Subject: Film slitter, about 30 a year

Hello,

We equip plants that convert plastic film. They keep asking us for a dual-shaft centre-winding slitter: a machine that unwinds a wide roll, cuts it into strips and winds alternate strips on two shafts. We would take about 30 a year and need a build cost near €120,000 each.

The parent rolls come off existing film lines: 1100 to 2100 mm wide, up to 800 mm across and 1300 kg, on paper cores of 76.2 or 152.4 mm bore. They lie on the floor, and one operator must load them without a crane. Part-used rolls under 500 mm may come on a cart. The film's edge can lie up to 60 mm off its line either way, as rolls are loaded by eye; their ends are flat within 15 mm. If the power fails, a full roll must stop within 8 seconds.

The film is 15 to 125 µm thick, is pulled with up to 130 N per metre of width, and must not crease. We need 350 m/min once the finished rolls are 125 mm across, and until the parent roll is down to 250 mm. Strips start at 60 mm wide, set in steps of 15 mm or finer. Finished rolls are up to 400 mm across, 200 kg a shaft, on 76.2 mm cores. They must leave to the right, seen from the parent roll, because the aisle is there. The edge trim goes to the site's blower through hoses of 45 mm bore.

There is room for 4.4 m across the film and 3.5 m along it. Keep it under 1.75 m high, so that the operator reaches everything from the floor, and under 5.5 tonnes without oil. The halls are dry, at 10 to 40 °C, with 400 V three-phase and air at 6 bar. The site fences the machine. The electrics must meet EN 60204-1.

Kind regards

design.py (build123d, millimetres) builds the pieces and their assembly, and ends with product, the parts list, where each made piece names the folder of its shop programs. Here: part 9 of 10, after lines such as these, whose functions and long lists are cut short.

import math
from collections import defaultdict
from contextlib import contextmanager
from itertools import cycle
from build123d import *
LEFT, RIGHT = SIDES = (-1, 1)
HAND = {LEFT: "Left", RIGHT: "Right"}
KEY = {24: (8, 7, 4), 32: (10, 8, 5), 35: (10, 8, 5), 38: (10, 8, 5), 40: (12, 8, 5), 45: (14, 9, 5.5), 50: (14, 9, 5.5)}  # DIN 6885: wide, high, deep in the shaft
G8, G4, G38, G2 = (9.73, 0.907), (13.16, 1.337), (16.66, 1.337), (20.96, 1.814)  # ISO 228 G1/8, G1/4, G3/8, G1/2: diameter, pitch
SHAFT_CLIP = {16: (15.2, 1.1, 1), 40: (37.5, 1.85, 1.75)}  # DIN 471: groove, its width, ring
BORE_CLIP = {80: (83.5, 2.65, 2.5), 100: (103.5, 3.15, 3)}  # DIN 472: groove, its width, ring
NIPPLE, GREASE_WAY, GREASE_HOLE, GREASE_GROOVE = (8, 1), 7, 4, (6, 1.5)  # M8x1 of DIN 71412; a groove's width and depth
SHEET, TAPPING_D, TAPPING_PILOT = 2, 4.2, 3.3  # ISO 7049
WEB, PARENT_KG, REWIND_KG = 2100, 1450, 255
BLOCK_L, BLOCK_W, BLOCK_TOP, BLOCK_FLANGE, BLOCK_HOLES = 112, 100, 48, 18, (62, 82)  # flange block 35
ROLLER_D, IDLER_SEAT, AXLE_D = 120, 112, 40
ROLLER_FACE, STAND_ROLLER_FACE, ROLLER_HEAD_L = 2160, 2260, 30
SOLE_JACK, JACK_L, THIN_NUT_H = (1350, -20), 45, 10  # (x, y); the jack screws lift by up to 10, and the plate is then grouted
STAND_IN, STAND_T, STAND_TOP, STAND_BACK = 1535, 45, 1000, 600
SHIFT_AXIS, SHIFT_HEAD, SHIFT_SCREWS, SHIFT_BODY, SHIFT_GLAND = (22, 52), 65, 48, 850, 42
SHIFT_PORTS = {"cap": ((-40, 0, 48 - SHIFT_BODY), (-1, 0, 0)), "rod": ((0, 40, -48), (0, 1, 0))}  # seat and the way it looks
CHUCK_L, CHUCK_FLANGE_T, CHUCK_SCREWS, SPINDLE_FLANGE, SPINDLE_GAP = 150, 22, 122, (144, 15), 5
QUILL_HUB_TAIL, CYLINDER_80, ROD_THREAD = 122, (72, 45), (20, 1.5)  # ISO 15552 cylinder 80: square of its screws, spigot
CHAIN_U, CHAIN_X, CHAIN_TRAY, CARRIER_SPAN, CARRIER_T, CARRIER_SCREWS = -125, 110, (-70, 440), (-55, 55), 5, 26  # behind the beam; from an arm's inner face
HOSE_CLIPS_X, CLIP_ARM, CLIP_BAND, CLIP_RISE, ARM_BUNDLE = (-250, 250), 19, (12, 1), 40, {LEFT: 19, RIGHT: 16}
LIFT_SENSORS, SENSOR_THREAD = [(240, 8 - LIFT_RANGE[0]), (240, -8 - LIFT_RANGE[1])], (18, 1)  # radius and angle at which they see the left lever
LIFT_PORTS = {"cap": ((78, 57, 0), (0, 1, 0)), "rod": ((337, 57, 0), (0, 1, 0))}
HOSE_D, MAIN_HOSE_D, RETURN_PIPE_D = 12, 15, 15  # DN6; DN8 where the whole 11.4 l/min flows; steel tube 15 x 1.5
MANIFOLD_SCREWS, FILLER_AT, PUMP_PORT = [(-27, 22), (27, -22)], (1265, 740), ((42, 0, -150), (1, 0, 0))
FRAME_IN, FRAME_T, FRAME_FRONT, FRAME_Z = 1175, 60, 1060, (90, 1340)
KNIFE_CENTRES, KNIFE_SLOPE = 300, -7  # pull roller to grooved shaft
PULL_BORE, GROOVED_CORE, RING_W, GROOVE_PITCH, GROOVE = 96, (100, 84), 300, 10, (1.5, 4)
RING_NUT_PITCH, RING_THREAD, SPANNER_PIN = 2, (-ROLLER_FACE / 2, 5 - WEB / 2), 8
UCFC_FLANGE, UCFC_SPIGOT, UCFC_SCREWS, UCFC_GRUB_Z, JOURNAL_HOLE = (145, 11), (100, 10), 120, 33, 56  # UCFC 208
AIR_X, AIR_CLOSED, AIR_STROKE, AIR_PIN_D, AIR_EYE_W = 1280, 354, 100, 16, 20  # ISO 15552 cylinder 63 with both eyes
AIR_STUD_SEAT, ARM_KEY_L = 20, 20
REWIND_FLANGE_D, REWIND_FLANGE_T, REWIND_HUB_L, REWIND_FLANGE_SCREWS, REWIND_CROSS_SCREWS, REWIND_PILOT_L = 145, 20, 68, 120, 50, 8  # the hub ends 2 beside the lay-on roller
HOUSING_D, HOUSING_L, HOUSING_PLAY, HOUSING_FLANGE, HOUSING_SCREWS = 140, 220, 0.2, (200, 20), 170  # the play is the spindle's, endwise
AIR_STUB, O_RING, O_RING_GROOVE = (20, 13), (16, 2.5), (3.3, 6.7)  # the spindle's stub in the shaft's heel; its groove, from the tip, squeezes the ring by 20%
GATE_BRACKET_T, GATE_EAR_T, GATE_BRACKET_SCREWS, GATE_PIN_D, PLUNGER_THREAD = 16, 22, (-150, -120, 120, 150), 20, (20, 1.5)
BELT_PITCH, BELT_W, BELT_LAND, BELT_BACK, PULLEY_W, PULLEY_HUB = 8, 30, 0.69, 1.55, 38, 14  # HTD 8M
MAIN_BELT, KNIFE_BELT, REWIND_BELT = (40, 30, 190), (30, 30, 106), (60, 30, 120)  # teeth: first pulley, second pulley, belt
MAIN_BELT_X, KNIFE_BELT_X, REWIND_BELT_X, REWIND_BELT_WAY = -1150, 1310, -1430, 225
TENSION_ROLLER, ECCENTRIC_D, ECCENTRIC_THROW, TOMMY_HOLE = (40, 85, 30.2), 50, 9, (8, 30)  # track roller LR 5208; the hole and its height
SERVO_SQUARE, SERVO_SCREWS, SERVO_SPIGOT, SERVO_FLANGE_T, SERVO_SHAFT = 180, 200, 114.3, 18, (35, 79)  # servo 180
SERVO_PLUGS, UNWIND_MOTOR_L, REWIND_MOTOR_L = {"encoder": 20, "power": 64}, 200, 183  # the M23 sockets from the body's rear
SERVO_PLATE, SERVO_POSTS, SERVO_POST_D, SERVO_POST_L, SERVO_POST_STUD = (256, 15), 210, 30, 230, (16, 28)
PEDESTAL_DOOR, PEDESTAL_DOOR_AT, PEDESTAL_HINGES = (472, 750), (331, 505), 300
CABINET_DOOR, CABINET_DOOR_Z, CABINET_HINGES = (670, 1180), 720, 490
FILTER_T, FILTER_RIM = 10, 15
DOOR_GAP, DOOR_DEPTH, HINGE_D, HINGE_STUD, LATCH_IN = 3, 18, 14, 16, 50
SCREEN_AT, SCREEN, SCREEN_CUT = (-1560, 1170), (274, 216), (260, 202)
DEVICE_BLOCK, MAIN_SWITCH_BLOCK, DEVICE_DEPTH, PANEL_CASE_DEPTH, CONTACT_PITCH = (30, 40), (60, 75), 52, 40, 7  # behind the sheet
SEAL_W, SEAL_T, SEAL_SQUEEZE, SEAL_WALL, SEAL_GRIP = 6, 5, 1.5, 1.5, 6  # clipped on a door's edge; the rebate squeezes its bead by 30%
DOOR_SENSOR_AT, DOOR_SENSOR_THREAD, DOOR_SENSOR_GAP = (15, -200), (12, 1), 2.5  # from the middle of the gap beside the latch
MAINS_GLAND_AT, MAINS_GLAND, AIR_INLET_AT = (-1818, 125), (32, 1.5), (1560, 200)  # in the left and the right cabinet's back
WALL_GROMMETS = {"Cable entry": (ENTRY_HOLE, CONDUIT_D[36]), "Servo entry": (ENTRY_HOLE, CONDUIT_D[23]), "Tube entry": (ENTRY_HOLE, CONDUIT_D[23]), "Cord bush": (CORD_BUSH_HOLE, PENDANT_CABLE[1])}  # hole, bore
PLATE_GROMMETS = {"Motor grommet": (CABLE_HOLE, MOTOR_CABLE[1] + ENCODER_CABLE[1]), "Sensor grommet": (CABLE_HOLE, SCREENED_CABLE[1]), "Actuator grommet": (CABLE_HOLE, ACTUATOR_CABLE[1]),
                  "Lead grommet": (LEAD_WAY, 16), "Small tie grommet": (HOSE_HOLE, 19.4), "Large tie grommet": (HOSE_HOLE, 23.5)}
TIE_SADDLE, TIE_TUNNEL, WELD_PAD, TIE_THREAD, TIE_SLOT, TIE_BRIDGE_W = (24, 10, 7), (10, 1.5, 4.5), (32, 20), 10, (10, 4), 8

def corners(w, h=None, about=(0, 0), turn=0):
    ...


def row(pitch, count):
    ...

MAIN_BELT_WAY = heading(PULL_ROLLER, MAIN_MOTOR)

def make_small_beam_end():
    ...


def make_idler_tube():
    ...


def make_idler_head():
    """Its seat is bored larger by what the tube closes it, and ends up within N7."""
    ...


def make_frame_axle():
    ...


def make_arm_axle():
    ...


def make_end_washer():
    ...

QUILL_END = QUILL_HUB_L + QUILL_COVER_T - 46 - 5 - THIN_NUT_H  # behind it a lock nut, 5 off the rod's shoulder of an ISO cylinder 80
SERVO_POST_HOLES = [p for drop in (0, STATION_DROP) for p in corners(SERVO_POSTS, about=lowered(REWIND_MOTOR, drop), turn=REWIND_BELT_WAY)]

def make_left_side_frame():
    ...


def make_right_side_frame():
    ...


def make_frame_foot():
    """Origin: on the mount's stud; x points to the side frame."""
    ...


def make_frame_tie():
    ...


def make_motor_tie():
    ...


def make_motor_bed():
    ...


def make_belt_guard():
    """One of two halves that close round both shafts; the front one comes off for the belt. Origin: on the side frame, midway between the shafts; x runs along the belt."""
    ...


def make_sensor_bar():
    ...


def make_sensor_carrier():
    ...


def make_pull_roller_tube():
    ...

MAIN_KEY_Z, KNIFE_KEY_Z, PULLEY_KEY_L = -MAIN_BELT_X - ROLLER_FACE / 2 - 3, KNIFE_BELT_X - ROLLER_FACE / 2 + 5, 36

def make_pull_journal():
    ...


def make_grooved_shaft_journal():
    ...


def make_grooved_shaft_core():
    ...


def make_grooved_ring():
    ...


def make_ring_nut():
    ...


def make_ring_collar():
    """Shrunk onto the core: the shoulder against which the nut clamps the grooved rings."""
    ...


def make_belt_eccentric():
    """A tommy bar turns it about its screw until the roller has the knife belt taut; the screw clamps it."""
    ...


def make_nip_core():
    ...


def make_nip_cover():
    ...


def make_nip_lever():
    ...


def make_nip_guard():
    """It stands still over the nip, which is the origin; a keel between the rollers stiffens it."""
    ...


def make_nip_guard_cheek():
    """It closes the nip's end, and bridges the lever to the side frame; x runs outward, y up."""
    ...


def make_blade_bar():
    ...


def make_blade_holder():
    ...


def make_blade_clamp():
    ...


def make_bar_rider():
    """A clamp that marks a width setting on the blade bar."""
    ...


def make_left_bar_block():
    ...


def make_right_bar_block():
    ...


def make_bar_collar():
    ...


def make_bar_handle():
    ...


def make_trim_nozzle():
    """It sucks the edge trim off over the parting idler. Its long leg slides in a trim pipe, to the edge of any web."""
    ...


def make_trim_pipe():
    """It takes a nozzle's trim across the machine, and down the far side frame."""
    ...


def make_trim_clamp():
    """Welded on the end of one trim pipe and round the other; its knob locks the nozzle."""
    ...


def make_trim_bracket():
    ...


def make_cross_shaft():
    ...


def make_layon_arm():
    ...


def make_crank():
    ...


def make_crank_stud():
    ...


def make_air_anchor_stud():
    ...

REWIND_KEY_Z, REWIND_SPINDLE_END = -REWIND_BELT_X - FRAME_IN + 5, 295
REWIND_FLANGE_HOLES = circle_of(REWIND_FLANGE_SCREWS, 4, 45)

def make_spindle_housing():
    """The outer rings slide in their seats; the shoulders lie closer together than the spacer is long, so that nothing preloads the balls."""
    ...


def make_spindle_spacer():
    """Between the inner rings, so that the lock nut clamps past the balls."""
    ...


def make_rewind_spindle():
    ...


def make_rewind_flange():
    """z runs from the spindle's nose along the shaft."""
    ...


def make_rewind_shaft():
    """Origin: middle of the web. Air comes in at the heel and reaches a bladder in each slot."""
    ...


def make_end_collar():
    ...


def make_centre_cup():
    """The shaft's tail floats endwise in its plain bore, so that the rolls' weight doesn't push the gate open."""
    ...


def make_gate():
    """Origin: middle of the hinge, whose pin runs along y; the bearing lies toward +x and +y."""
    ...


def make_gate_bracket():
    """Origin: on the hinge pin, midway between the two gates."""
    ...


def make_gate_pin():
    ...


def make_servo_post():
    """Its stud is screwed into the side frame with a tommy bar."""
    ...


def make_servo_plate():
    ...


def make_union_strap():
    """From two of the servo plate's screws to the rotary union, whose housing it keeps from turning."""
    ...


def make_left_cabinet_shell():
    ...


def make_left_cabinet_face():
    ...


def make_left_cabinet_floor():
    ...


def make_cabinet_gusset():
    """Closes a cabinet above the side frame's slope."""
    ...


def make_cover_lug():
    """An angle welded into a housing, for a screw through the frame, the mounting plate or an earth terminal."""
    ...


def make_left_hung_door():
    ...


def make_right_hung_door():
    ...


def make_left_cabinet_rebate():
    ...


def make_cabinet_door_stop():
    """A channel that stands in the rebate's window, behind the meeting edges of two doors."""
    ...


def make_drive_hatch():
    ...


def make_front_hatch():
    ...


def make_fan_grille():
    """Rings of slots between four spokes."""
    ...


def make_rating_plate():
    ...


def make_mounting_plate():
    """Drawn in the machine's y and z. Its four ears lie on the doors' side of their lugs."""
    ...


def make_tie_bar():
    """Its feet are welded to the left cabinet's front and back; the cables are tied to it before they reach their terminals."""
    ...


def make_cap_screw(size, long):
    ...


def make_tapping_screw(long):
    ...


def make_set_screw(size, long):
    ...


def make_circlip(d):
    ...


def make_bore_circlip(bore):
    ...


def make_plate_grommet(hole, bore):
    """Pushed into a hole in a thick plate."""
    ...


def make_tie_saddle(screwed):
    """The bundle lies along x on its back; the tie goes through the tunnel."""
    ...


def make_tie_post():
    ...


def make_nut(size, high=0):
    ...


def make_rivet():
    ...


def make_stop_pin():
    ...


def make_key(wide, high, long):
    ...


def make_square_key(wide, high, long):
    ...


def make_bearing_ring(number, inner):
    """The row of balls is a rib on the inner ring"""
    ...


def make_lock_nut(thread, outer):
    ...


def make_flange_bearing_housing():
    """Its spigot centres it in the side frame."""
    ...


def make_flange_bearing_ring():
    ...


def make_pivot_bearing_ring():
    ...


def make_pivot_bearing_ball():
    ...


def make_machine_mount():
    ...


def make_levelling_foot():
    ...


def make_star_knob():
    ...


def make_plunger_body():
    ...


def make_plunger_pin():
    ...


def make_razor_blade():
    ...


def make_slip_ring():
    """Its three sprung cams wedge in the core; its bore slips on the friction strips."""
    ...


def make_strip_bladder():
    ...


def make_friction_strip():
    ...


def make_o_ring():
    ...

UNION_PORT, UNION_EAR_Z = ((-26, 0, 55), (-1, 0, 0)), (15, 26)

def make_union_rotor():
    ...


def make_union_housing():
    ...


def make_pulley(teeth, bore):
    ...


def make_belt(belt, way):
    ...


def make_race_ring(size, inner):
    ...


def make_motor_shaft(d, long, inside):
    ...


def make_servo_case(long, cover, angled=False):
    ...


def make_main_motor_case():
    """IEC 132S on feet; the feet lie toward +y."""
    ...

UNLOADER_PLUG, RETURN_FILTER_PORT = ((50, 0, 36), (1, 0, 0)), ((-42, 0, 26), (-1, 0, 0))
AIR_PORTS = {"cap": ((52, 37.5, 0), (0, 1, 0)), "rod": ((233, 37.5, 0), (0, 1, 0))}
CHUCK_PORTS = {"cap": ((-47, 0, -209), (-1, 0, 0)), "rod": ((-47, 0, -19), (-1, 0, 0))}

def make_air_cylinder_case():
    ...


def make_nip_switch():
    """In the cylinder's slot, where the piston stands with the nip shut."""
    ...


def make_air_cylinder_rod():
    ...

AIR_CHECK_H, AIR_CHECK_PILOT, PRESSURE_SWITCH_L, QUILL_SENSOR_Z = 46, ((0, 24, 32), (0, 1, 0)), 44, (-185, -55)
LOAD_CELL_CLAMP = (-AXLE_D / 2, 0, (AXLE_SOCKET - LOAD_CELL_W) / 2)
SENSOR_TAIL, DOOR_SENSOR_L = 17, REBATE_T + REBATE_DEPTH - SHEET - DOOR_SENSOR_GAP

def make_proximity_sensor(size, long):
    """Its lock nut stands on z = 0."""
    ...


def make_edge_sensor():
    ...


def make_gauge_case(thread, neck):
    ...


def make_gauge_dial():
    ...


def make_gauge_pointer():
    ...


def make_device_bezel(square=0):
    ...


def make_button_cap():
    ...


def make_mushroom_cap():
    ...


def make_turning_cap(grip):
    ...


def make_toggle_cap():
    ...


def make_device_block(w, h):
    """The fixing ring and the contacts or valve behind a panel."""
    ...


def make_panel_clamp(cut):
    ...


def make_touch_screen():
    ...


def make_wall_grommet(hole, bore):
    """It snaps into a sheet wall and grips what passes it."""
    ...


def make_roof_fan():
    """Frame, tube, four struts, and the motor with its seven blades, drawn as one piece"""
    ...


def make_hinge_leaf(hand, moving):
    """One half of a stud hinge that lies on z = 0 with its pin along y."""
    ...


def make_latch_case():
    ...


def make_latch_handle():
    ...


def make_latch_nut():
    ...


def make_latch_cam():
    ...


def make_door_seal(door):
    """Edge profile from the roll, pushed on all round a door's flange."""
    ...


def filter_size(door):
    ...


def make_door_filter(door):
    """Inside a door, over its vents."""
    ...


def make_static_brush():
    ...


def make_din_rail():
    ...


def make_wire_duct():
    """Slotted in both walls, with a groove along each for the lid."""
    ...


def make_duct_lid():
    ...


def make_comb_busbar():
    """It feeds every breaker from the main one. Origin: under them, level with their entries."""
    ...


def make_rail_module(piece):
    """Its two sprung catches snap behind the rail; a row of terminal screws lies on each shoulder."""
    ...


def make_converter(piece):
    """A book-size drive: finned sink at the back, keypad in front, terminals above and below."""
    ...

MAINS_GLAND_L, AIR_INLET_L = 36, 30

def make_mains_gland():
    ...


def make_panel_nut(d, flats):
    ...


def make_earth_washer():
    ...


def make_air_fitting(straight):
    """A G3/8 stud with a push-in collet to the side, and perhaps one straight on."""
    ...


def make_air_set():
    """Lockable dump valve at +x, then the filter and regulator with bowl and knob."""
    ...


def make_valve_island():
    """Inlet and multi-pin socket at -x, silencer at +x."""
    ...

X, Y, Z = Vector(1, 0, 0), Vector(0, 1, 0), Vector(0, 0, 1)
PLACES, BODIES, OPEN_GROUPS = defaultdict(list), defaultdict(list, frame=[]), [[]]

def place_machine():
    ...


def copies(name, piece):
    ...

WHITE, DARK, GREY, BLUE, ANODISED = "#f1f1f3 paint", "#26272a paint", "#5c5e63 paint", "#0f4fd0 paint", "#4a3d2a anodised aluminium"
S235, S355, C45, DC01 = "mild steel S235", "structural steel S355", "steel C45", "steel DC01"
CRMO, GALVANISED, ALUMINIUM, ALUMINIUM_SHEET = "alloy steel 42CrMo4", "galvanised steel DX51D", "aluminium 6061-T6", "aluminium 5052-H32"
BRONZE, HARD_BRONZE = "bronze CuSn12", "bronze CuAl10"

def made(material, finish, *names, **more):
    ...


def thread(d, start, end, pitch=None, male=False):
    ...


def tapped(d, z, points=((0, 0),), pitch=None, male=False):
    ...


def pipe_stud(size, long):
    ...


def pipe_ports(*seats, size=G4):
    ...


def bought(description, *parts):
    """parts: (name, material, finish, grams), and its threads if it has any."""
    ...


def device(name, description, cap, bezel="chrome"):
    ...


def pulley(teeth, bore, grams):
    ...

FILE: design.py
def parts_list():
    carriage = tapped(10, (BLOCK_TOP, BLOCK_TOP - BLOCK_FLANGE), corners(*BLOCK_HOLES))
    standards = {"Screw": "ISO4762", "Set screw": "ISO4026", "Nut": "ISO4032", "Tapping screw": "TAPPING"}
    return {
        **made(S235, WHITE, "Left sole plate", "Right sole plate", "Left stand plate", "Right stand plate", "Stand shoe", "Stand top beam", "Stand low beam",
               "Large beam end", "Small beam end", "Light beam", "Light beam flange", "Front cheek lug", "Rear cheek lug", "Actuator post", "Actuator lug",
               "Cylinder bridge", "Rod block", "Right side frame", "Frame foot", "Frame tie", "Motor tie", "Motor bed", "Servo plate",
               "Cover lug", "Chain tray", "Chain carrier", "Tie bar"),
        **made(S235, WHITE, "Left side frame", threads=tapped(SERVO_POST_STUD[0], (0, SERVO_POST_STUD[1] + 4), SERVO_POST_HOLES)),
        **made(S355, WHITE, "Swing chord", "Swing web", "Swing rib", "Swing end plate", "Trunnion", "Lift lever", "Saddle", "Arm side", "Arm skin", "Drive hub", "Quill hub"),
        **made(DC01, WHITE, *(f"{hand} {kind} {part}" for hand in HAND.values() for kind in ("pedestal", "cabinet") for part in ("shell", "face", "floor")),
               "Pivot cap band", "Pivot cap end", "Cabinet gusset", "Pedestal door", "Left hung door", "Right hung door", "Pedestal rebate",
               "Left cabinet rebate", "Right cabinet rebate", "Cabinet door stop", "Drive hatch", "Front hatch"),
        **made(S235, DARK, "Tank shell", "Tank end", "Tank baffle", "Tank rim", "Tank lug", "Tank socket", "Tank lid", "Nip guard", "Nip guard cheek", "Gate", "Gate bracket",
               "Trim pipe", "Trim clamp", "Trim bracket"),
        **made(S355, DARK, "Lay-on arm", "Nip lever", "Crank"),
        **made(DC01, DARK, "Belt guard", "Fan grille"),
        **made(C45, DARK, "Stand axle"),
        **made(GALVANISED, "zinc steel", "Mounting plate"),
        **made(S235, "zinc steel", "Union strap", "Trim nozzle"),
        **made(S235, GREY, "Roller cheek"),
        **made(C45, "chrome", "Stay bar", "Sensor bar", "Sensing axle", "Axle seat", "Pull roller tube"),
        **made(C45, "steel", "Lead axle", "Frame axle", "Arm axle", "Cross shaft", "Pull journal", "Grooved shaft journal", "Chuck spacer",
               "Drive spacer", "Spindle spacer", "Gate pin", "End collar", "Blade bar"),
        **made(C45, "steel", "Quill", threads=tapped(ROD_THREAD[0], (QUILL_END, QUILL_END - 46), pitch=ROD_THREAD[1])),
        **made(C45, "steel", "Grooved shaft core", threads=tapped(GROOVED_CORE[0], RING_THREAD, pitch=RING_NUT_PITCH, male=True)),
        **made(C45, "blackened steel", "Ring nut", threads=tapped(GROOVED_CORE[0], (0, (ROLLER_FACE - WEB) / 2), pitch=RING_NUT_PITCH)),
        **made(C45, "blackened steel", "Manifold", "Quill cover", "Ring collar", "Spindle housing", "Rewind flange", "Bar collar", "Bar handle",
               "Bar rider", "Blade holder", "Blade clamp", "Sensor carrier", "Belt eccentric"),
        **made(C45, "zinc steel", "End washer", "Trunnion washer", "Left bar block", "Right bar block"),
        **made(C45, "zinc steel", "Servo post", threads=tapped(SERVO_POST_STUD[0], (-4, -SERVO_POST_STUD[1]), male=True) + tapped(12, (SERVO_POST_L, SERVO_POST_L - 30))),
        **made(CRMO, WHITE, "Lift anchor stud"),
        **made(CRMO, "steel", "Lift lever stud", "Crank stud", "Air anchor stud", "Drive spindle", "Tail spindle", "Centre cup"),
        **made(CRMO, "steel", "Rewind spindle", threads=pipe_ports(((0, 0, REWIND_SPINDLE_END), Z)) + tapped(60, (HOUSING_L - 1, HOUSING_L + 14), pitch=2, male=True)
               + tapped(12, (-SPINDLE_GAP - REWIND_FLANGE_T, -SPINDLE_GAP), REWIND_FLANGE_HOLES)),
        **made(CRMO, "blackened steel", "Chuck", "Tail chuck"),
        **made(CRMO, "chrome", "Rewind shaft"),
        **made("bearing steel 100Cr6", "ground steel", "Grooved ring"),
        **made(S235, "steel", "Nip core"),
        **made("rubber NBR", "black rubber", "Nip cover", "Tank gasket"),
        **made(ALUMINIUM, ANODISED, "Idler tube", "Stand idler tube"),  # the bronze of hard anodising
        **made(ALUMINIUM, "aluminium", "Idler head"),
        **made(ALUMINIUM_SHEET, "aluminium", "Tread plate"),
        **made(ALUMINIUM_SHEET, "#e6e7ea paint", "Rating plate"),
        **made(BRONZE, "bronze", "Pivot bush"),
        **made(HARD_BRONZE, "bronze", "Quill bush", "Quill tail bush"),
        **{name: {"bought": f"{standards[kind]} {size}", "finish": "zinc steel"} for name in PLACES for kind, _, size in [name.rpartition(" ")] if kind in standards},
        **bought("deep-groove ball bearing 6212-2RS, 60 x 110 x 22, greased for life", ("Bearing 6212 inner ring", "bearing steel", "ground steel", 300),
                 ("Bearing 6212 outer ring", "bearing steel", "ground steel", 480)),
        **bought("deep-groove ball bearing 6208-2RZ C3, 40 x 80 x 18, greased for life", ("Bearing 6208 inner ring", "bearing steel", "ground steel", 140),
                 ("Bearing 6208 outer ring", "bearing steel", "ground steel", 230)),
        **bought("maintenance-free spherical plain bearing GE 40, PTFE liner, 40 x 62 x 28", ("Pivot bearing ring", "bearing steel", "ground steel", 160),
                 ("Pivot bearing ball", "bearing steel", "chrome", 160)),
        **bought("sealed spherical roller bearing BS2-2211-2RS, 55 x 100 x 31, C 129 kN", ("Chuck bearing inner ring", "bearing steel", "ground steel", 380),
                 ("Chuck bearing outer ring", "bearing steel", "ground steel", 620)),
        "Levelling screw": {"bought": f"ISO4017 M20x{JACK_L}"},
        "Levelling nut": {"bought": "ISO4035 M20"},
        "Rod nut": {"bought": "ISO4035 M20x1.5"},
        "Stop pin": {"bought": "ISO2338 8x20"},
        "Rivet": {"bought": "RIVET 3x3"},
        **bought("square-ended parallel key DIN 6885 B 12 x 8 x 20", ("Key 12x20", C45, "steel", 15)),
        **bought("parallel key DIN 6885 A 10 x 8 x 36", ("Key 10x36", C45, "steel", 21)),
        **bought("parallel key DIN 6885 A 14 x 9 x 36", ("Key 14x36", C45, "steel", 33)),
        **bought("lock nut KM 11 with locking insert", ("Lock nut KM11", "steel", "steel", 160, tapped(55, (0, 11), pitch=2))),
        **bought("lock nut KM 12 with locking insert", ("Lock nut KM12", "steel", "steel", 175, tapped(60, (0, 11), pitch=2))),
        **bought("profile rail and carriage 35, flanged, 300 long, 49.5 kN", ("Guide rail", "bearing steel", "ground steel", 1890), ("Guide carriage", "bearing steel", "blackened steel", 1560, carriage)),
        **bought("profile rail and two carriages 35, flanged, 1440 long, 49.5 kN", ("Arm rail", "bearing steel", "chrome", 9070), ("Arm carriage", "bearing steel", "ground steel", 1560, carriage)),
        **bought("piloted four-bolt flange bearing unit UCFC 208 with grease nipple, shaft 40", ("Flange bearing housing", "cast iron", "green paint", 1620),
                 ("Flange bearing ring", "bearing steel", "steel", 380, [thread(8, (0, 25.9, UCFC_GRUB_Z), (0, AXLE_D / 2, UCFC_GRUB_Z))])),
        **bought("machine mount 160, stud M20, 1500 kg", ("Machine mount", "steel", "grey paint", 3580, tapped(20, (60, 130), male=True))),
        **bought("levelling foot M16 x 100, base 80, with nut", ("Levelling foot", "steel", "zinc steel", 420, tapped(16, (FRAME_Z[0], FRAME_Z[0] + 35), male=True))),
        **bought("star knob 40, M8x25 stud, DIN 6336", ("Star knob", "PA6", "black plastic", 32, tapped(8, (0, -25), male=True))),
        **bought("solenoid safety locking bolt M20x1.5, pin 12, locked by its spring, drawn at 24 V 12 W, with two contacts that monitor the pin, M8 connector",
                 ("Plunger body", "steel", "blackened steel", 480, tapped(20, (0, 1 - GATE_EAR_T), pitch=1.5, male=True)), ("Plunger pin", "steel", "ground steel", 80)),
        **bought("industrial razor blade 38 x 19 x 0.3", ("Razor blade", "stainless steel 420", "steel", 1.6)),
        **bought("cam-lock friction ring for 76.2 cores, 50 wide, bore 60", ("Slip ring", "steel", "steel", 520)),
        **bought("flat rubber bladder 10 x 5, 2090 long, with nipple, 6 bar", ("Strip bladder", "rubber", "black rubber", 75)),
        **bought("friction felt strip 10 x 5, 2090 long", ("Friction strip", "felt", "grey felt", 40)),
        "O-ring": {"bought": "ORING {}x{}".format(*O_RING)},
        **bought("rotary union for air, rotor G1/4, inlet G3/8, 3500 rpm", ("Union rotor", "steel", "steel", 90, pipe_stud(G4, 11)),
                 ("Union housing", "aluminium", "aluminium", 170, pipe_ports(UNION_PORT, size=G38))),
        **bought("push-in swivel elbow G3/8 for 8 mm air tube, with throttle, 10 bar", ("Air elbow", "brass", "black plastic", 30, pipe_stud(G38, 8))),
        **bought("push-in swivel run tee G3/8 for 8 mm air tube, 10 bar", ("Air tee", "brass", "black plastic", 35, pipe_stud(G38, 8))),
        **bought("screw-in pilot-operated air check valve G3/8 with two-way throttle and G1/8 test port, push-in 8 mm, 10 bar",
                 ("Air check valve", "aluminium", "black paint", 120, pipe_stud(G38, 8) + tapped(G8[0], (AIR_CHECK_H, AIR_CHECK_H - 10), pitch=G8[1]))),
        **bought("air pressure switch G1/8, set to 5 bar, PNP 24 V, with cable and M8 plug", ("Pressure switch", "brass", "chrome", 50, pipe_stud(G8, 8))),
        **bought("magnetic cylinder position sensor, range 100, 24 V, with spring clip, M8 connector and an M8 socket for one more switch", ("Quill sensor", "PA6", "black plastic", 60)),
        **bought("snap-in magnetic cylinder switch for a T-slot, with locking screw and cable, 24 V", ("Nip switch", "PA6", "black plastic", 1.5)),
        **bought("bulkhead coupling plug DN 7.2 for 12 mm air tube, M22x1.5", ("Air inlet", "brass", "brass", 95, tapped(22, (0, -AIR_INLET_L), pitch=1.5, male=True)),
                 ("Air inlet nut", "brass", "brass", 12, tapped(22, (0, 6), pitch=1.5))),
        **bought("air preparation set for 12 mm tube: lockable dump valve, filter and regulator, 1700 L/min, 6 bar", ("Air set", "aluminium", "grey paint", 950)),
        **bought("air valve island 24 V 15 W, M17 connector, push-in outlets 8 mm: one regulator, one twin proportional regulator, "
                 "three bistable 5/2 solenoid valves with regulators and with stop valves that shut when the air fails", ("Valve island", "aluminium", "aluminium", 2600)),
        **bought("carbon-fibre anti-static brush on a 25 mm bar, 2350 long", ("Static brush", "aluminium", "black paint", 2100,
                                                                             [thread(6, (0, 0, end * FRAME_IN), (0, 0, end * (FRAME_IN - 20))) for end in SIDES])),
        **bought("book-size servo drive 5 kW, 400 V, with safe torque off, fused DC link terminals and braking resistor", ("Servo drive", "aluminium", "dark grey plastic", 5500)),
        **bought("vector frequency inverter 5.5 kW, 400 V, with safe torque off, fused DC link terminals and encoder input", ("Inverter", "aluminium", "dark grey plastic", 4300)),
        **{name: {"bought": f"{description}, for a 35 mm rail", "material": "PA6 V0", "finish": finish, "grams": grams} for name, description, finish, grams in [
            ("Main breaker", "circuit breaker 3-pole C40, 400 V", "light grey plastic", 370),
            ("Drive breaker", "circuit breaker 3-pole C20, 400 V", "light grey plastic", 360),
            ("Pump breaker", "motor circuit breaker 2.5 to 4 A, 400 V", "light grey plastic", 330),
            ("Control breaker", "circuit breaker 2-pole C6, 230 V", "light grey plastic", 240),
            ("Pump contactor", "contactor 3-pole 9 A, coil 24 V", "dark grey plastic", 480),
            ("Power supply", "power supply 230 V to 24 V, 20 A, 480 W, loop-through mains terminals, five outputs with electronic fuses of 2, 2, 4, 6 and 6 A", "grey plastic", 2600),
            ("Logic controller", "PLC with drive bus, 24 in, 16 short-circuit-proof outputs of 2 A, 4 analogue in, 4 analogue out, 24 V", "dark grey plastic", 850),
            ("Tension amplifier", "amplifier module for two load cells, 24 V", "dark grey plastic", 200),
            ("Safety relay", "configurable two-channel safety relay, 20 inputs, instant and delayed outputs, 24 V", "yellow plastic", 520),
            ("Terminal row", "terminal block, 160 poles of 1.5 mm2, with plug-in bridges for the supplies, and poles that earth 0 V and the screens on the rail", "grey plastic", 850),
            ("Power terminals", "terminal block, 10 poles of 4 mm2, three of them earthed on the rail, with plug-in bridges for the fans", "grey plastic", 130),
            ("Mains terminals", "terminal block, 5 poles of 16 mm2, 76 A, with warning covers", "grey plastic", 170),
            ("Earth bar", "earth terminal block, 10 poles of 10 mm2", "green plastic", 180)]},
        **bought("top-hat rail 35 x 7.5, IEC 60715, 1160 long", ("Top-hat rail", "steel", "zinc steel", 430)),
        **bought("slotted wiring duct 60 x 80, 1040 long", ("Wire duct", "PVC", "grey plastic", 430)),
        **bought("snap-on lid for a wiring duct 60 wide, 1040 long", ("Duct lid", "PVC", "grey plastic", 190)),
        **bought("insulated three-phase comb busbar 16 mm2, 80 A, 19 pins at 18, with end caps; clip-in, for the breakers' spring terminals", ("Comb busbar", "copper and PVC", "light grey plastic", 190)),
        **{name: entry for piece, bore in (("Cable entry", 36), ("Servo entry", 23), ("Tube entry", 23)) for name, entry in bought(
            f"snap-in split grommet 60 that grips corrugated conduit NW {bore}", (piece, "rubber EPDM", "black rubber", 62 - bore)).items()},
        **bought("screw-in cable tie mount 24 x 10, stud M6", ("Tie mount", "PA6", "black plastic", 2, tapped(6, (0, -TIE_THREAD), male=True))),
        **bought("weld-on cable tie bridge on a pad 32 x 20, painted with what it stands on", ("Tie bridge", "steel", WHITE, 15)),
        **bought("screw-in cable tie stand-off, slotted blade 24 x 140, stud M6 with lock nut", ("Tie post", "steel", "zinc steel", 105, tapped(6, (0, -TIE_THREAD), male=True))),
        **bought("snap-in split grommet 25 with strain relief, for a cable of 8.6", ("Cord bush", "rubber EPDM", "black rubber", 9)),
        **bought("snap-in split grommet 25 with strain relief, for cables of 5.2 and 6.2", ("Gate grommet", "rubber EPDM", "black rubber", 7)),
        **bought("pendant switch station 24 V with a magnet back of 120 N: eight hold-to-run keys, emergency stop button 2 NC, 4 m spiral cord with M17 plug",
                 ("Pendant case", "PA6", "yellow plastic", 860)),
        **bought("nylon cable gland M32x1.5 with lock nut, for cables of 15 to 21", ("Mains gland", "PA6", "black plastic", 35, pipe_stud(MAINS_GLAND, 14)),
                 ("Mains gland nut", "PA6", "black plastic", 5, tapped(MAINS_GLAND[0], (0, 6), pitch=MAINS_GLAND[1]))),
        **bought("toothed earthing washer M6, 14 x 1.5", ("Earth washer", "spring steel", "zinc steel", 1.2)),
        **{name: {"bought": f"clip-on door edge seal for {SHEET} mm sheet, foam rubber bead {SEAL_W} x {SEAL_T}, {long} long", "material": "foam", "finish": "grey rubber", "grams": long // 30}
           for name, long in (("Pedestal seal", 2 * sum(PEDESTAL_DOOR)), ("Cabinet seal", 2 * sum(CABINET_DOOR)))},
        **bought("air filter mat G3 with a peel-off adhesive rim, {} x {} x {}".format(*filter_size(CABINET_DOOR), FILTER_T), ("Cabinet filter mat", "felt", "grey felt", 20)),
        **bought("inductive safety door switch M12x1, 4 mm, two outputs, 24 V, with lock nut and cable", ("Door sensor", "brass", "chrome", 30, pipe_stud(DOOR_SENSOR_THREAD, DOOR_SENSOR_L))),
        **bought("track roller LR 5208, double-row ball bearing 40 x 85 x 30.2, sealed", ("Track roller inner ring", "bearing steel", "ground steel", 290),
                 ("Track roller outer ring", "bearing steel", "ground steel", 460)),
        **pulley(30, 35, 1150), **pulley(30, 38, 1100), **pulley(40, 45, 2000), **pulley(60, 50, 4800),
        **{f"{name} belt": {"bought": f"timing belt round-tooth 8 mm, 30 wide, endless, {belt[2] * BELT_PITCH} long, {belt[2]} teeth", "material": "rubber", "finish": "black rubber",
                            "grams": round(1.15 * belt[2]), "flexible": True} for name, belt in (("Main", MAIN_BELT), ("Knife", KNIFE_BELT), ("Rewind", REWIND_BELT))},
        **bought("inverter-duty motor IEC 132S B3, terminal box at the side, with encoder, 5.5 kW, 1450 rpm, 400 V", ("Main motor case", "aluminium", DARK, 35500), ("Main motor shaft", C45, "steel", 3500)),
        **bought("pump motor IEC 90L V1, 1.5 kW, 1420 rpm, 400 V", ("Pump motor case", "aluminium", DARK, 13650), ("Pump motor shaft", C45, "steel", 1350)),
        **bought("AC servo motor 180 flange, 4.4 kW, 1500 rpm, 400 V", ("Rewind motor case", "aluminium and steel", "black paint", 15660), ("Rewind motor shaft", C45, "steel", 2340)),
        **bought("AC servo motor 180, 4.4 kW, 400 V, with built-on planetary gearbox 5:1 (output square 115, keyed shaft 32, 134 N m) "
                 "and spring-applied brake 24 V, 60 N m at the rotor, 30 kJ a stop",
                 ("Unwind motor case", "aluminium and steel", "#565b66 paint", 22500), ("Unwind motor shaft", C45, "steel", 2200),
                 ("Unwind gear case", "steel", "#a85a26 paint", 4800), ("Unwind gear shaft", CRMO, "steel", 1000)),
        **bought("gear pump group 2, 8 cm3, with IEC 90 bell housing, coupling and strainer", ("Oil pump", "aluminium", "aluminium", 5200, pipe_ports(PUMP_PORT))),
        **bought("sandwich double pilot-operated check valve NG6, poppet seats, with O-rings", ("Pilot check plate", "cast iron", "black paint", 1000)),
        **bought("sandwich double throttle check valve NG6, meter-in, with O-rings", ("Throttle plate", "cast iron", "black paint", 1100)),
        **{f"Valve screw M5x{long}": {"bought": f"socket cap screw M5 x {long}, 12.9, from a bolt kit for NG6 stacks", "material": "steel", "finish": "blackened steel",
                                      "grams": long // 6, "threads": tapped(5, (22 - long, -long), male=True)} for long in (90, 130)},
        **bought("screw-in solenoid valve 2/2, normally open, cavity 08, 24 V 20 W, 30 L/min, with a suppressed form A valve plug moulded on an M12 lead", ("Unloading valve", "steel", "black paint", 380, tapped(19.05, (0, -11), pitch=1.588, male=True))),
        **bought("tank-top return filter G3/8, 10 micron, 30 L/min, with bypass and flange seal", ("Return filter", "aluminium", "black paint", 550, pipe_ports(RETURN_FILTER_PORT, size=G38))),
        **bought("cutting-ring stud coupling 15L, G3/8, with seal", ("Pipe coupling", "steel", "zinc steel", 95, pipe_stud(G38, 11))),
        **bought("screw-in relief valve, cavity 08, set to 60 bar", ("Relief valve", "steel", "zinc steel", 150, tapped(19.05, (0, -11), pitch=1.588, male=True))),
        **bought("crimp hose fitting for DN6 or DN8, bore 7, straight, G1/4", ("Hose nipple", "steel", "zinc steel", 70, pipe_stud(G4, 11))),
        **bought("crimp hose fitting for DN6 or DN8, bore 7, banjo, G1/4", ("Hose banjo", "steel", "zinc steel", 110, pipe_stud(G4, 11))),
        **{name: entry for end in LIFT_PORTS for name, entry in bought(f"crimp hose fitting for DN6 and DN8, bore 7, adjustable tee with swivel elbow, G1/4, set for the {end} end",
                                                                       (f"Hose {end} tee", "steel", "zinc steel", 220, pipe_stud(G4, 11))).items()},
        **bought("flush hexagon socket plug DIN 906 R1/8, with sealant", ("Gallery plug", "steel", "zinc steel", 4, pipe_stud(G8, 8))),
        **bought("magnetic drain plug G1/2 with seal", ("Drain plug", "steel", "zinc steel", 50, pipe_stud(G2, 8))),
        **bought("oil sight plug G1/2 with seal", ("Sight glass", "aluminium", "aluminium", 18, pipe_stud(G2, 8))),
        **bought("filler cap G1/2 with breather filter", ("Filler cap", "PA6", "black plastic", 35, pipe_stud(G2, 10))),
        **bought("dog-point set screw DIN 915 M12 x 20, with locking patch", ("Guide screw", "steel", "blackened steel", 12, tapped(12, (0, -14), male=True))),
        **{name: entry for hand in HAND.values() for name, entry in bought(
            f"junction box 160 x 100 x 120, 24 V, {hand.lower()}-handed, with terminals, ten capped M12 sockets, one M17 socket and {'an M23 socket' if hand == HAND[LEFT] else 'a gland'} for its multicore",
            (f"{hand} junction box", "PC", "grey plastic", 850)).items()},
        **{f"Circlip {d}": {"bought": f"circlip for a shaft of {d}, DIN 471", "material": "spring steel", "finish": "blackened steel", "grams": grams, "flexible": True}
           for d, grams in zip(SHAFT_CLIP, (0.7, 6))},
        **{f"Bore circlip {bore}": {"bought": f"circlip for a bore of {bore}, DIN 472", "material": "spring steel", "finish": "blackened steel", "grams": grams, "flexible": True}
           for bore, grams in zip(BORE_CLIP, (22, 42))},
        **bought("cone grease nipple M8x1, straight", ("Grease nipple", "steel", "zinc steel", 4, pipe_stud(NIPPLE, 5.5))),
        **bought("press-in rod wiper 120 x 130 x 7, steel case", ("Quill wiper", "rubber NBR", "black rubber", 35)),
        **{name: entry for piece, (hole, bore) in PLATE_GROMMETS.items() for name, entry in bought(
            f"push-in split grommet {hole}, bore {bore}", (piece, "rubber EPDM", "black rubber", round((hole ** 2 - bore ** 2) / 70))).items()},
        **bought("push-in split multi-cable grommet 36, bores 23.5, 12 and 12", ("Beam grommet", "rubber EPDM", "black rubber", 8)),
        **bought("oval rubber grommet 110 x 55 with a sleeve 45 long", ("Slot grommet", "rubber EPDM", "black rubber", 55)),
        **{name: entry for d in (HOSE_D, *ARM_BUNDLE.values()) for name, entry in bought(f"rubber-lined P-clip for {d} mm, M5", (f"P-clip {d}", "steel", "zinc steel", 10)).items()},
        **{name: entry for hand in HAND.values() for name, entry in bought(
            f"drag chain 25 x 37 inside, R 100, 25 links that snap open, with end brackets, for the {hand.lower()} arm", (f"{hand} drag chain", "PA6-GF30", "black plastic", 480)).items()},
        **bought(f"hexagon stand-off M5 x {CLIP_RISE}, male and female", ("Clip stand-off", "steel", "zinc steel", 14, tapped(5, (0, -CARRIER_T), male=True) + tapped(5, (CLIP_RISE, CLIP_RISE - 10)))),
        **bought("inductive sensor M18x1, flush, 5 mm, PNP 24 V, with lock nut, cable and M12 plug", ("Lift sensor", "brass", "chrome", 70, pipe_stud(SENSOR_THREAD, STAND_T))),
        **bought("solenoid spool valve 4/3, A and B to T at rest, NG6, 24 V 30 W, 40 L/min, with two suppressed form A valve plugs moulded on M12 leads", ("Oil valve", "cast iron", "black paint", 1950)),
        **bought("hydraulic cylinder 80/45 x 190, eyes 35, counterbalance valve in the cap, 180 bar", ("Lift cylinder barrel", "steel", BLUE, 10550, pipe_ports(*LIFT_PORTS.values())), ("Lift cylinder rod", "steel", "chrome", 7340)),
        **bought("hydraulic cylinder 50/28 x 720, front flange, long rod with floating coupler, 160 bar", ("Shift cylinder head", "steel", "zinc steel", 1100, tapped(8, (0, -18), corners(SHIFT_SCREWS))),
                 ("Shift cylinder barrel", "steel", BLUE, 8380, pipe_ports(*SHIFT_PORTS.values())), ("Shift cylinder rod", "steel", "chrome", 6900, tapped(20, (0, 32), pitch=1.5, male=True))),
        **bought("profile air cylinder ISO 15552, 80 x 100, magnetic piston, 3016 N at 6 bar", ("Chuck cylinder caps", "aluminium", DARK, 1500,
                                                                             tapped(10, (0, -18), corners(CYLINDER_80[0])) + pipe_ports(*CHUCK_PORTS.values(), size=G38)),
                 ("Chuck cylinder barrel", "aluminium", "aluminium", 1050), ("Chuck cylinder rod", C45, "chrome", 1130, tapped(20, (46, 86), pitch=1.5, male=True))),
        **bought("ISO air cylinder 63 x 100 with rear eye and rod eye, 1870 N at 6 bar", ("Air cylinder case", "aluminium", "anodised aluminium", 2050, pipe_ports(*AIR_PORTS.values(), size=G38)),
                 ("Air cylinder rod", C45, "chrome", 880)),
        **bought("web guide actuator, ball screw, 24 V 120 W, 3000 N, 20 mm/s, stroke 150, with end switches", ("Actuator case", "aluminium", "black paint", 5200), ("Actuator rod", "steel", "chrome", 900)),
        **bought("pillow-block load cell for web tension, 1000 N, self-aligning socket 40, short screened lead with an M8 plug",
                 ("Load cell", "steel", "black paint", 2100, [thread(8, (-35, *LOAD_CELL_CLAMP[1:]), LOAD_CELL_CLAMP)])),
        **bought("ultrasonic web edge sensor, fork 36, 24 V, 4 to 20 mA, M12 connector", ("Edge sensor", "aluminium", "black paint", 280, tapped(5, (0, 13), [(x, 0) for x in row(30, 2)]))),
        **bought("manometer unit 63, 0 to 100 bar, G1/4 at the back", ("Oil gauge case", "stainless steel", "chrome", 180, pipe_stud(G4, 12)),
                 ("Oil gauge dial", "aluminium", "white paint", 4), ("Oil gauge pointer", "aluminium", "black paint", 0.4)),
        **bought("manometer unit 63, 0 to 10 bar, with bulkhead union", ("Air gauge case", "stainless steel", "chrome", 110, tapped(22, (0, -12), pitch=1.5, male=True)),
                 ("Air gauge dial", "aluminium", "white paint", 4), ("Air gauge pointer", "aluminium", "black paint", 0.4), ("Air gauge block", "brass", "brass", 90, tapped(22, (-SHEET, -18), pitch=1.5))),
        **device("Green button", "push button switch 22 mm, metal bezel, 1 NO, 24 V", "#14805a plastic"),
        **device("Red button", "push button switch 22 mm, metal bezel, 1 NC, 24 V", "#a01428 plastic"),
        **device("Emergency stop", "emergency stop button switch 22 mm, metal bezel, head 40, 2 NC, 24 V", "#d8202c plastic"),
        **device("Selector", "selector switch 22 mm, metal bezel, 3 positions, momentary, 2 NO, 24 V", "black plastic"),
        **device("Nip valve", "5/2 hand lever air valve G1/8 for a 22 mm hole", "black plastic"),
        **device("Main switch", "lockable main switch 63 A, 3-pole, 400 V, for a 22 mm hole", "#d8202c plastic", "yellow plastic"),
        **bought("web guide controller 24 V, cut-out 156 x 102", ("Guide controller case", "ABS V0", "#737b88 plastic", 600), ("Guide controller display", "glass", "black glass", 10),
                 ("Guide controller keys", "PET", "#22358f plastic", 12), ("Guide controller clamp", "PA6", "black plastic", 20)),
        **bought("touch screen controller 10.1 inch, 24 V 12 W, cut-out 260 x 202", ("Touch screen case", "PC-ABS V0", "dark grey plastic", 1262),
                 ("Touch screen clamp", "PA6", "black plastic", 38)),
        **bought("cabinet roof fan 230 V 40 W, 300 m3/h", ("Roof fan", "aluminium", WHITE, 1300)),
        **{name: entry for hand in SIDES for name, entry in bought(
            f"surface-mounted cabinet stud hinge 14 x 80, {HAND[hand].lower()}",
            (f"{HAND[hand]} hinge pin leaf", "zinc", "chrome", 65, tapped(6, (0, -10), [(hand * HINGE_STUD, -20)], male=True)),
            (f"{HAND[hand]} hinge door leaf", "zinc", "chrome", 50, tapped(6, (0, -10), [(-hand * HINGE_STUD, 20)], male=True))).items()},
        **bought("quarter-turn cabinet latch with flat handle and key lock, 22 mm hole", ("Latch case", "zinc", "chrome", 80, tapped(22, (0, -20), pitch=1.5, male=True)), ("Latch handle", "zinc", "black paint", 60),
                 ("Latch nut", "steel", "zinc steel", 10, tapped(22, (-SHEET, -SHEET - 5), pitch=1.5)), ("Latch cam", "steel", "zinc steel", 20)),
    }


if __name__ == "__main__":
    place_machine()
    assembly = Compound(children=[
        *copies("Left side frame", make_left_side_frame()),  # Left side frame
        *copies("Frame foot", make_frame_foot()),  # Frame foot
        *copies("Screw M16x40", make_cap_screw(16, 40)),  # Screw M16x40
        *copies("Machine mount", make_machine_mount()),  # Machine mount
        *copies("Nut M20", make_nut(20)),  # Nut M20
        *copies("Pivot bearing ring", make_pivot_bearing_ring()),  # Pivot bearing ring
        *copies("Pivot bearing ball", make_pivot_bearing_ball()),  # Pivot bearing ball
        *copies("Air anchor stud", make_air_anchor_stud()),  # Air anchor stud
        *copies("Motor grommet", make_plate_grommet(*PLATE_GROMMETS["Motor grommet"])),  # Motor grommet
        *copies("Lead grommet", make_plate_grommet(*PLATE_GROMMETS["Lead grommet"])),  # Lead grommet
        *copies("Small tie grommet", make_plate_grommet(*PLATE_GROMMETS["Small tie grommet"])),  # Small tie grommet
        *copies("Large tie grommet", make_plate_grommet(*PLATE_GROMMETS["Large tie grommet"])),  # Large tie grommet
        *copies("Tie mount", make_tie_saddle(True)),  # Tie mount
        *copies("Left bar block", make_left_bar_block()),  # Left bar block
        *copies("Screw M8x45", make_cap_screw(8, 45)),  # Screw M8x45
        *copies("Trim pipe", make_trim_pipe()),  # Trim pipe
        *copies("Trim clamp", make_trim_clamp()),  # Trim clamp
        *copies("Trim nozzle", make_trim_nozzle()),  # Trim nozzle
        *copies("Trim bracket", make_trim_bracket()),  # Trim bracket
        *copies("Screw M6x12", make_cap_screw(6, 12)),  # Screw M6x12
        *copies("Frame tie", make_frame_tie()),  # Frame tie
        *copies("Small beam end", make_small_beam_end()),  # Small beam end
        *copies("Screw M12x65", make_cap_screw(12, 65)),  # Screw M12x65
        *copies("Motor tie", make_motor_tie()),  # Motor tie
        *copies("Motor bed", make_motor_bed()),  # Motor bed
        *copies("Set screw M12x40", make_set_screw(12, 40)),  # Set screw M12x40
        *copies("Screw M8x25", make_cap_screw(8, 25)),  # Screw M8x25
        *copies("Main motor case", make_main_motor_case()),  # Main motor case
        *copies("Main motor shaft", make_motor_shaft(38, 80, 250)),  # Main motor shaft
        *copies("Pulley 30 bore 38", make_pulley(30, 38)),  # Pulley 30 bore 38
        *copies("Set screw M8x12", make_set_screw(8, 12)),  # Set screw M8x12
        *copies("Screw M10x25", make_cap_screw(10, 25)),  # Screw M10x25
        *copies("Pull roller tube", make_pull_roller_tube()),  # Pull roller tube
        *copies("Pull journal", make_pull_journal()),  # Pull journal
        *copies("Key 14x36", make_key(*KEY[45][:2], PULLEY_KEY_L)),  # Key 14x36
        *copies("Pulley 40 bore 45", make_pulley(40, 45)),  # Pulley 40 bore 45
        *copies("Main belt", make_belt(MAIN_BELT, MAIN_BELT_WAY)),  # Main belt
        *copies("Belt guard", make_belt_guard()),  # Belt guard
        *copies("Grooved shaft core", make_grooved_shaft_core()),  # Grooved shaft core
        *copies("Grooved shaft journal", make_grooved_shaft_journal()),  # Grooved shaft journal
        *copies("Ring collar", make_ring_collar()),  # Ring collar
        *copies("Grooved ring", make_grooved_ring()),  # Grooved ring
        *copies("Ring nut", make_ring_nut()),  # Ring nut
        *copies("Set screw M6x6", make_set_screw(6, 6)),  # Set screw M6x6
        *copies("Idler tube", make_idler_tube()),  # Idler tube
        *copies("Idler head", make_idler_head()),  # Idler head
        *copies("Frame axle", make_frame_axle()),  # Frame axle
        *copies("Bearing 6208 inner ring", make_bearing_ring(6208, True)),  # Bearing 6208 inner ring
        *copies("Bearing 6208 outer ring", make_bearing_ring(6208, False)),  # Bearing 6208 outer ring
        *copies("Circlip 40", make_circlip(AXLE_D)),  # Circlip 40
        *copies("Sensor bar", make_sensor_bar()),  # Sensor bar
        *copies("Sensor carrier", make_sensor_carrier()),  # Sensor carrier
        *copies("Star knob", make_star_knob()),  # Star knob
        *copies("Edge sensor", make_edge_sensor()),  # Edge sensor
        *copies("Screw M5x30", make_cap_screw(5, 30)),  # Screw M5x30
        *copies("Static brush", make_static_brush()),  # Static brush
        *copies("Blade bar", make_blade_bar()),  # Blade bar
        *copies("Blade holder", make_blade_holder()),  # Blade holder
        *copies("Set screw M6x10", make_set_screw(6, 10)),  # Set screw M6x10
        *copies("Razor blade", make_razor_blade()),  # Razor blade
        *copies("Blade clamp", make_blade_clamp()),  # Blade clamp
        *copies("Screw M4x12", make_cap_screw(4, 12)),  # Screw M4x12
        *copies("Bar rider", make_bar_rider()),  # Bar rider
        *copies("Bar collar", make_bar_collar()),  # Bar collar
        *copies("Set screw M8x20", make_set_screw(8, 20)),  # Set screw M8x20
        *copies("Stop pin", make_stop_pin()),  # Stop pin
        *copies("Bar handle", make_bar_handle()),  # Bar handle
        *copies("Cross shaft", make_cross_shaft()),  # Cross shaft
        *copies("Key 12x20", make_square_key(*KEY[AXLE_D][:2], ARM_KEY_L)),  # Key 12x20
        *copies("Nip lever", make_nip_lever()),  # Nip lever
        *copies("Nip core", make_nip_core()),  # Nip core
        *copies("Nip cover", make_nip_cover()),  # Nip cover
        *copies("Arm axle", make_arm_axle()),  # Arm axle
        *copies("Screw M12x40", make_cap_screw(12, 40)),  # Screw M12x40
        *copies("Nip guard", make_nip_guard()),  # Nip guard
        *copies("Nip guard cheek", make_nip_guard_cheek()),  # Nip guard cheek
        *copies("Lay-on arm", make_layon_arm()),  # Lay-on arm
        *copies("Spindle housing", make_spindle_housing()),  # Spindle housing
        *copies("Rewind spindle", make_rewind_spindle()),  # Rewind spindle
        *copies("Bearing 6212 inner ring", make_bearing_ring(6212, True)),  # Bearing 6212 inner ring
        *copies("Bearing 6212 outer ring", make_bearing_ring(6212, False)),  # Bearing 6212 outer ring
        *copies("Spindle spacer", make_spindle_spacer()),  # Spindle spacer
        *copies("Lock nut KM12", make_lock_nut(60, 80)),  # Lock nut KM12
        *copies("Pulley 60 bore 50", make_pulley(60, 50)),  # Pulley 60 bore 50
        *copies("Servo post", make_servo_post()),  # Servo post
        *copies("Servo plate", make_servo_plate()),  # Servo plate
        *copies("Rewind motor case", make_servo_case(REWIND_MOTOR_L, 30)),  # Rewind motor case
        *copies("Rewind motor shaft", make_motor_shaft(*SERVO_SHAFT, 150)),  # Rewind motor shaft
        *copies("Pulley 30 bore 35", make_pulley(30, 35)),  # Pulley 30 bore 35
        *copies("Screw M12x25", make_cap_screw(12, 25)),  # Screw M12x25

        *copies("Screw M12x30", make_cap_screw(12, 30)),  # Screw M12x30
        *copies("Rewind belt", make_belt(REWIND_BELT, REWIND_BELT_WAY)),  # Rewind belt
        *copies("Union strap", make_union_strap()),  # Union strap
        *copies("Union rotor", make_union_rotor()),  # Union rotor
        *copies("Union housing", make_union_housing()),  # Union housing
        *copies("Screw M5x16", make_cap_screw(5, 16)),  # Screw M5x16
        *copies("Air elbow", make_air_fitting(False)),  # Air elbow
        *copies("Rewind shaft", make_rewind_shaft()),  # Rewind shaft
        *copies("Strip bladder", make_strip_bladder()),  # Strip bladder
        *copies("Friction strip", make_friction_strip()),  # Friction strip
        *copies("Slip ring", make_slip_ring()),  # Slip ring
        *copies("End collar", make_end_collar()),  # End collar
        *copies("O-ring", make_o_ring()),  # O-ring
        *copies("Rewind flange", make_rewind_flange()),  # Rewind flange
        *copies("Right side frame", make_right_side_frame()),  # Right side frame
        *copies("Sensor grommet", make_plate_grommet(*PLATE_GROMMETS["Sensor grommet"])),  # Sensor grommet
        *copies("Right bar block", make_right_bar_block()),  # Right bar block
        *copies("Screw M8x70", make_cap_screw(8, 70)),  # Screw M8x70
        *copies("Screw M16x70", make_cap_screw(16, 70)),  # Screw M16x70
        *copies("Screw M6x65", make_cap_screw(6, 65)),  # Screw M6x65
        *copies("Flange bearing housing", make_flange_bearing_housing()),  # Flange bearing housing
        *copies("Flange bearing ring", make_flange_bearing_ring()),  # Flange bearing ring
        *copies("Set screw M8x8", make_set_screw(8, 8)),  # Set screw M8x8
        *copies("Key 10x36", make_key(*KEY[35][:2], PULLEY_KEY_L)),  # Key 10x36
        *copies("Knife belt", make_belt(KNIFE_BELT, KNIFE_SLOPE)),  # Knife belt
        *copies("Belt eccentric", make_belt_eccentric()),  # Belt eccentric
        *copies("Track roller inner ring", make_race_ring(TENSION_ROLLER, True)),  # Track roller inner ring
        *copies("Track roller outer ring", make_race_ring(TENSION_ROLLER, False)),  # Track roller outer ring
        *copies("Screw M12x120", make_cap_screw(12, 120)),  # Screw M12x120
        *copies("Crank", make_crank()),  # Crank
        *copies("Crank stud", make_crank_stud()),  # Crank stud
        *copies("End washer", make_end_washer()),  # End washer
        *copies("Air cylinder case", make_air_cylinder_case()),  # Air cylinder case
        *copies("Air cylinder rod", make_air_cylinder_rod()),  # Air cylinder rod
        *copies("Circlip 16", make_circlip(AIR_PIN_D)),  # Circlip 16
        *copies("Air tee", make_air_fitting(True)),  # Air tee
        *copies("Nip switch", make_nip_switch()),  # Nip switch
        *copies("Gate bracket", make_gate_bracket()),  # Gate bracket
        *copies("Gate", make_gate()),  # Gate
        *copies("Centre cup", make_centre_cup()),  # Centre cup
        *copies("Bore circlip 80", make_bore_circlip(80)),  # Bore circlip 80
        *copies("Plunger body", make_plunger_body()),  # Plunger body
        *copies("Plunger pin", make_plunger_pin()),  # Plunger pin
        *copies("Gate pin", make_gate_pin()),  # Gate pin
        *copies("Earth washer", make_earth_washer()),  # Earth washer
        *copies("Tie post", make_tie_post()),  # Tie post
        *copies("Air set", make_air_set()),  # Air set
        *copies("Valve island", make_valve_island()),  # Valve island
        *copies("Screw M6x40", make_cap_screw(6, 40)),  # Screw M6x40
        *copies("Left cabinet shell", make_left_cabinet_shell()),  # Left cabinet shell
        *copies("Left cabinet floor", make_left_cabinet_floor()),  # Left cabinet floor
        *copies("Cover lug", make_cover_lug()),  # Cover lug
        *copies("Left cabinet face", make_left_cabinet_face()),  # Left cabinet face
        *copies("Left cabinet rebate", make_left_cabinet_rebate()),  # Left cabinet rebate
        *copies("Cabinet door stop", make_cabinet_door_stop()),  # Cabinet door stop
        *copies("Cabinet gusset", make_cabinet_gusset()),  # Cabinet gusset
        *copies("Tie bridge", make_tie_saddle(False)),  # Tie bridge
        *copies("Tie bar", make_tie_bar()),  # Tie bar
        *copies("Cable entry", make_wall_grommet(*WALL_GROMMETS["Cable entry"])),  # Cable entry
        *copies("Servo entry", make_wall_grommet(*WALL_GROMMETS["Servo entry"])),  # Servo entry
        *copies("Door sensor", make_proximity_sensor(DOOR_SENSOR_THREAD, DOOR_SENSOR_L)),  # Door sensor
        *copies("Left hung door", make_left_hung_door()),  # Left hung door
        *copies("Cabinet seal", make_door_seal(CABINET_DOOR)),  # Cabinet seal
        *copies("Cabinet filter mat", make_door_filter(CABINET_DOOR)),  # Cabinet filter mat
        *copies("Latch case", make_latch_case()),  # Latch case
        *copies("Latch handle", make_latch_handle()),  # Latch handle
        *copies("Latch nut", make_latch_nut()),  # Latch nut
        *copies("Left hinge pin leaf", make_hinge_leaf(LEFT, False)),  # Left hinge pin leaf
        *copies("Left hinge door leaf", make_hinge_leaf(LEFT, True)),  # Left hinge door leaf
        *copies("Nut M6", make_nut(6)),  # Nut M6
        *copies("Latch cam", make_latch_cam()),  # Latch cam
        *copies("Right hung door", make_right_hung_door()),  # Right hung door
        *copies("Right hinge pin leaf", make_hinge_leaf(RIGHT, False)),  # Right hinge pin leaf
        *copies("Right hinge door leaf", make_hinge_leaf(RIGHT, True)),  # Right hinge door leaf
        *copies("Green button bezel", make_device_bezel()),  # Green button bezel
        *copies("Green button cap", make_button_cap()),  # Green button cap
        *copies("Green button block", make_device_block(*DEVICE_BLOCK)),  # Green button block
        *copies("Red button bezel", make_device_bezel()),  # Red button bezel
        *copies("Red button cap", make_button_cap()),  # Red button cap
        *copies("Red button block", make_device_block(*DEVICE_BLOCK)),  # Red button block
        *copies("Emergency stop bezel", make_device_bezel()),  # Emergency stop bezel
        *copies("Emergency stop cap", make_mushroom_cap()),  # Emergency stop cap
        *copies("Emergency stop block", make_device_block(*DEVICE_BLOCK)),  # Emergency stop block
        *copies("Nip valve bezel", make_device_bezel()),  # Nip valve bezel
        *copies("Nip valve cap", make_toggle_cap()),  # Nip valve cap
        *copies("Nip valve block", make_device_block(*DEVICE_BLOCK)),  # Nip valve block
        *copies("Air gauge case", make_gauge_case(22, 0)),  # Air gauge case
        *copies("Air gauge dial", make_gauge_dial()),  # Air gauge dial
        *copies("Air gauge pointer", make_gauge_pointer()),  # Air gauge pointer
        *copies("Air gauge block", make_device_block(*DEVICE_BLOCK)),  # Air gauge block
        *copies("Rating plate", make_rating_plate()),  # Rating plate
        *copies("Rivet", make_rivet()),  # Rivet
        *copies("Touch screen case", make_touch_screen()),  # Touch screen case
        *copies("Touch screen clamp", make_panel_clamp(SCREEN_CUT)),  # Touch screen clamp
        *copies("Selector bezel", make_device_bezel()),  # Selector bezel
        *copies("Selector cap", make_turning_cap(28)),  # Selector cap
        *copies("Selector block", make_device_block(*DEVICE_BLOCK)),  # Selector block
        *copies("Main switch bezel", make_device_bezel(66)),  # Main switch bezel
        *copies("Main switch cap", make_turning_cap(50)),  # Main switch cap
        *copies("Main switch block", make_device_block(*MAIN_SWITCH_BLOCK)),  # Main switch block
        *copies("Roof fan", make_roof_fan()),  # Roof fan
        *copies("Fan grille", make_fan_grille()),  # Fan grille
        *copies("Tapping screw 4.2x22", make_tapping_screw(22)),  # Tapping screw 4.2x22
        *copies("Drive hatch", make_drive_hatch()),  # Drive hatch
        *copies("Front hatch", make_front_hatch()),  # Front hatch
        *copies("Tapping screw 4.2x9.5", make_tapping_screw(9.5)),  # Tapping screw 4.2x9.5
        *copies("Levelling foot", make_levelling_foot()),  # Levelling foot
        *copies("Nut M16", make_nut(16)),  # Nut M16
        *copies("Mains gland", make_mains_gland()),  # Mains gland
        *copies("Mains gland nut", make_panel_nut(MAINS_GLAND[0], 41)),  # Mains gland nut
        *copies("Mounting plate", make_mounting_plate()),  # Mounting plate
        *copies("Wire duct", make_wire_duct()),  # Wire duct
        *copies("Screw M5x8", make_cap_screw(5, 8)),  # Screw M5x8
        *copies("Duct lid", make_duct_lid()),  # Duct lid
        *copies("Top-hat rail", make_din_rail()),  # Top-hat rail
        *copies("Main breaker", make_rail_module("Main breaker")),  # Main breaker
        *copies("Drive breaker", make_rail_module("Drive breaker")),  # Drive breaker
        *copies("Pump breaker", make_rail_module("Pump breaker")),  # Pump breaker
        *copies("Control breaker", make_rail_module("Control breaker")),  # Control breaker
        *copies("Pump contactor", make_rail_module("Pump contactor")),  # Pump contactor
        *copies("Power supply", make_rail_module("Power supply")),  # Power supply
        *copies("Logic controller", make_rail_module("Logic controller")),  # Logic controller
        *copies("Tension amplifier", make_rail_module("Tension amplifier")),  # Tension amplifier
        *copies("Safety relay", make_rail_module("Safety relay")),  # Safety relay
        *copies("Terminal row", make_rail_module("Terminal row")),  # Terminal row
        *copies("Earth bar", make_rail_module("Earth bar")),  # Earth bar
        *copies("Mains terminals", make_rail_module("Mains terminals")),  # Mains terminals
        *copies("Power terminals", make_rail_module("Power terminals")),  # Power terminals
        *copies("Comb busbar", make_comb_busbar()),  # Comb busbar
        *copies("Servo drive", make_converter("Servo drive")),  # Servo drive
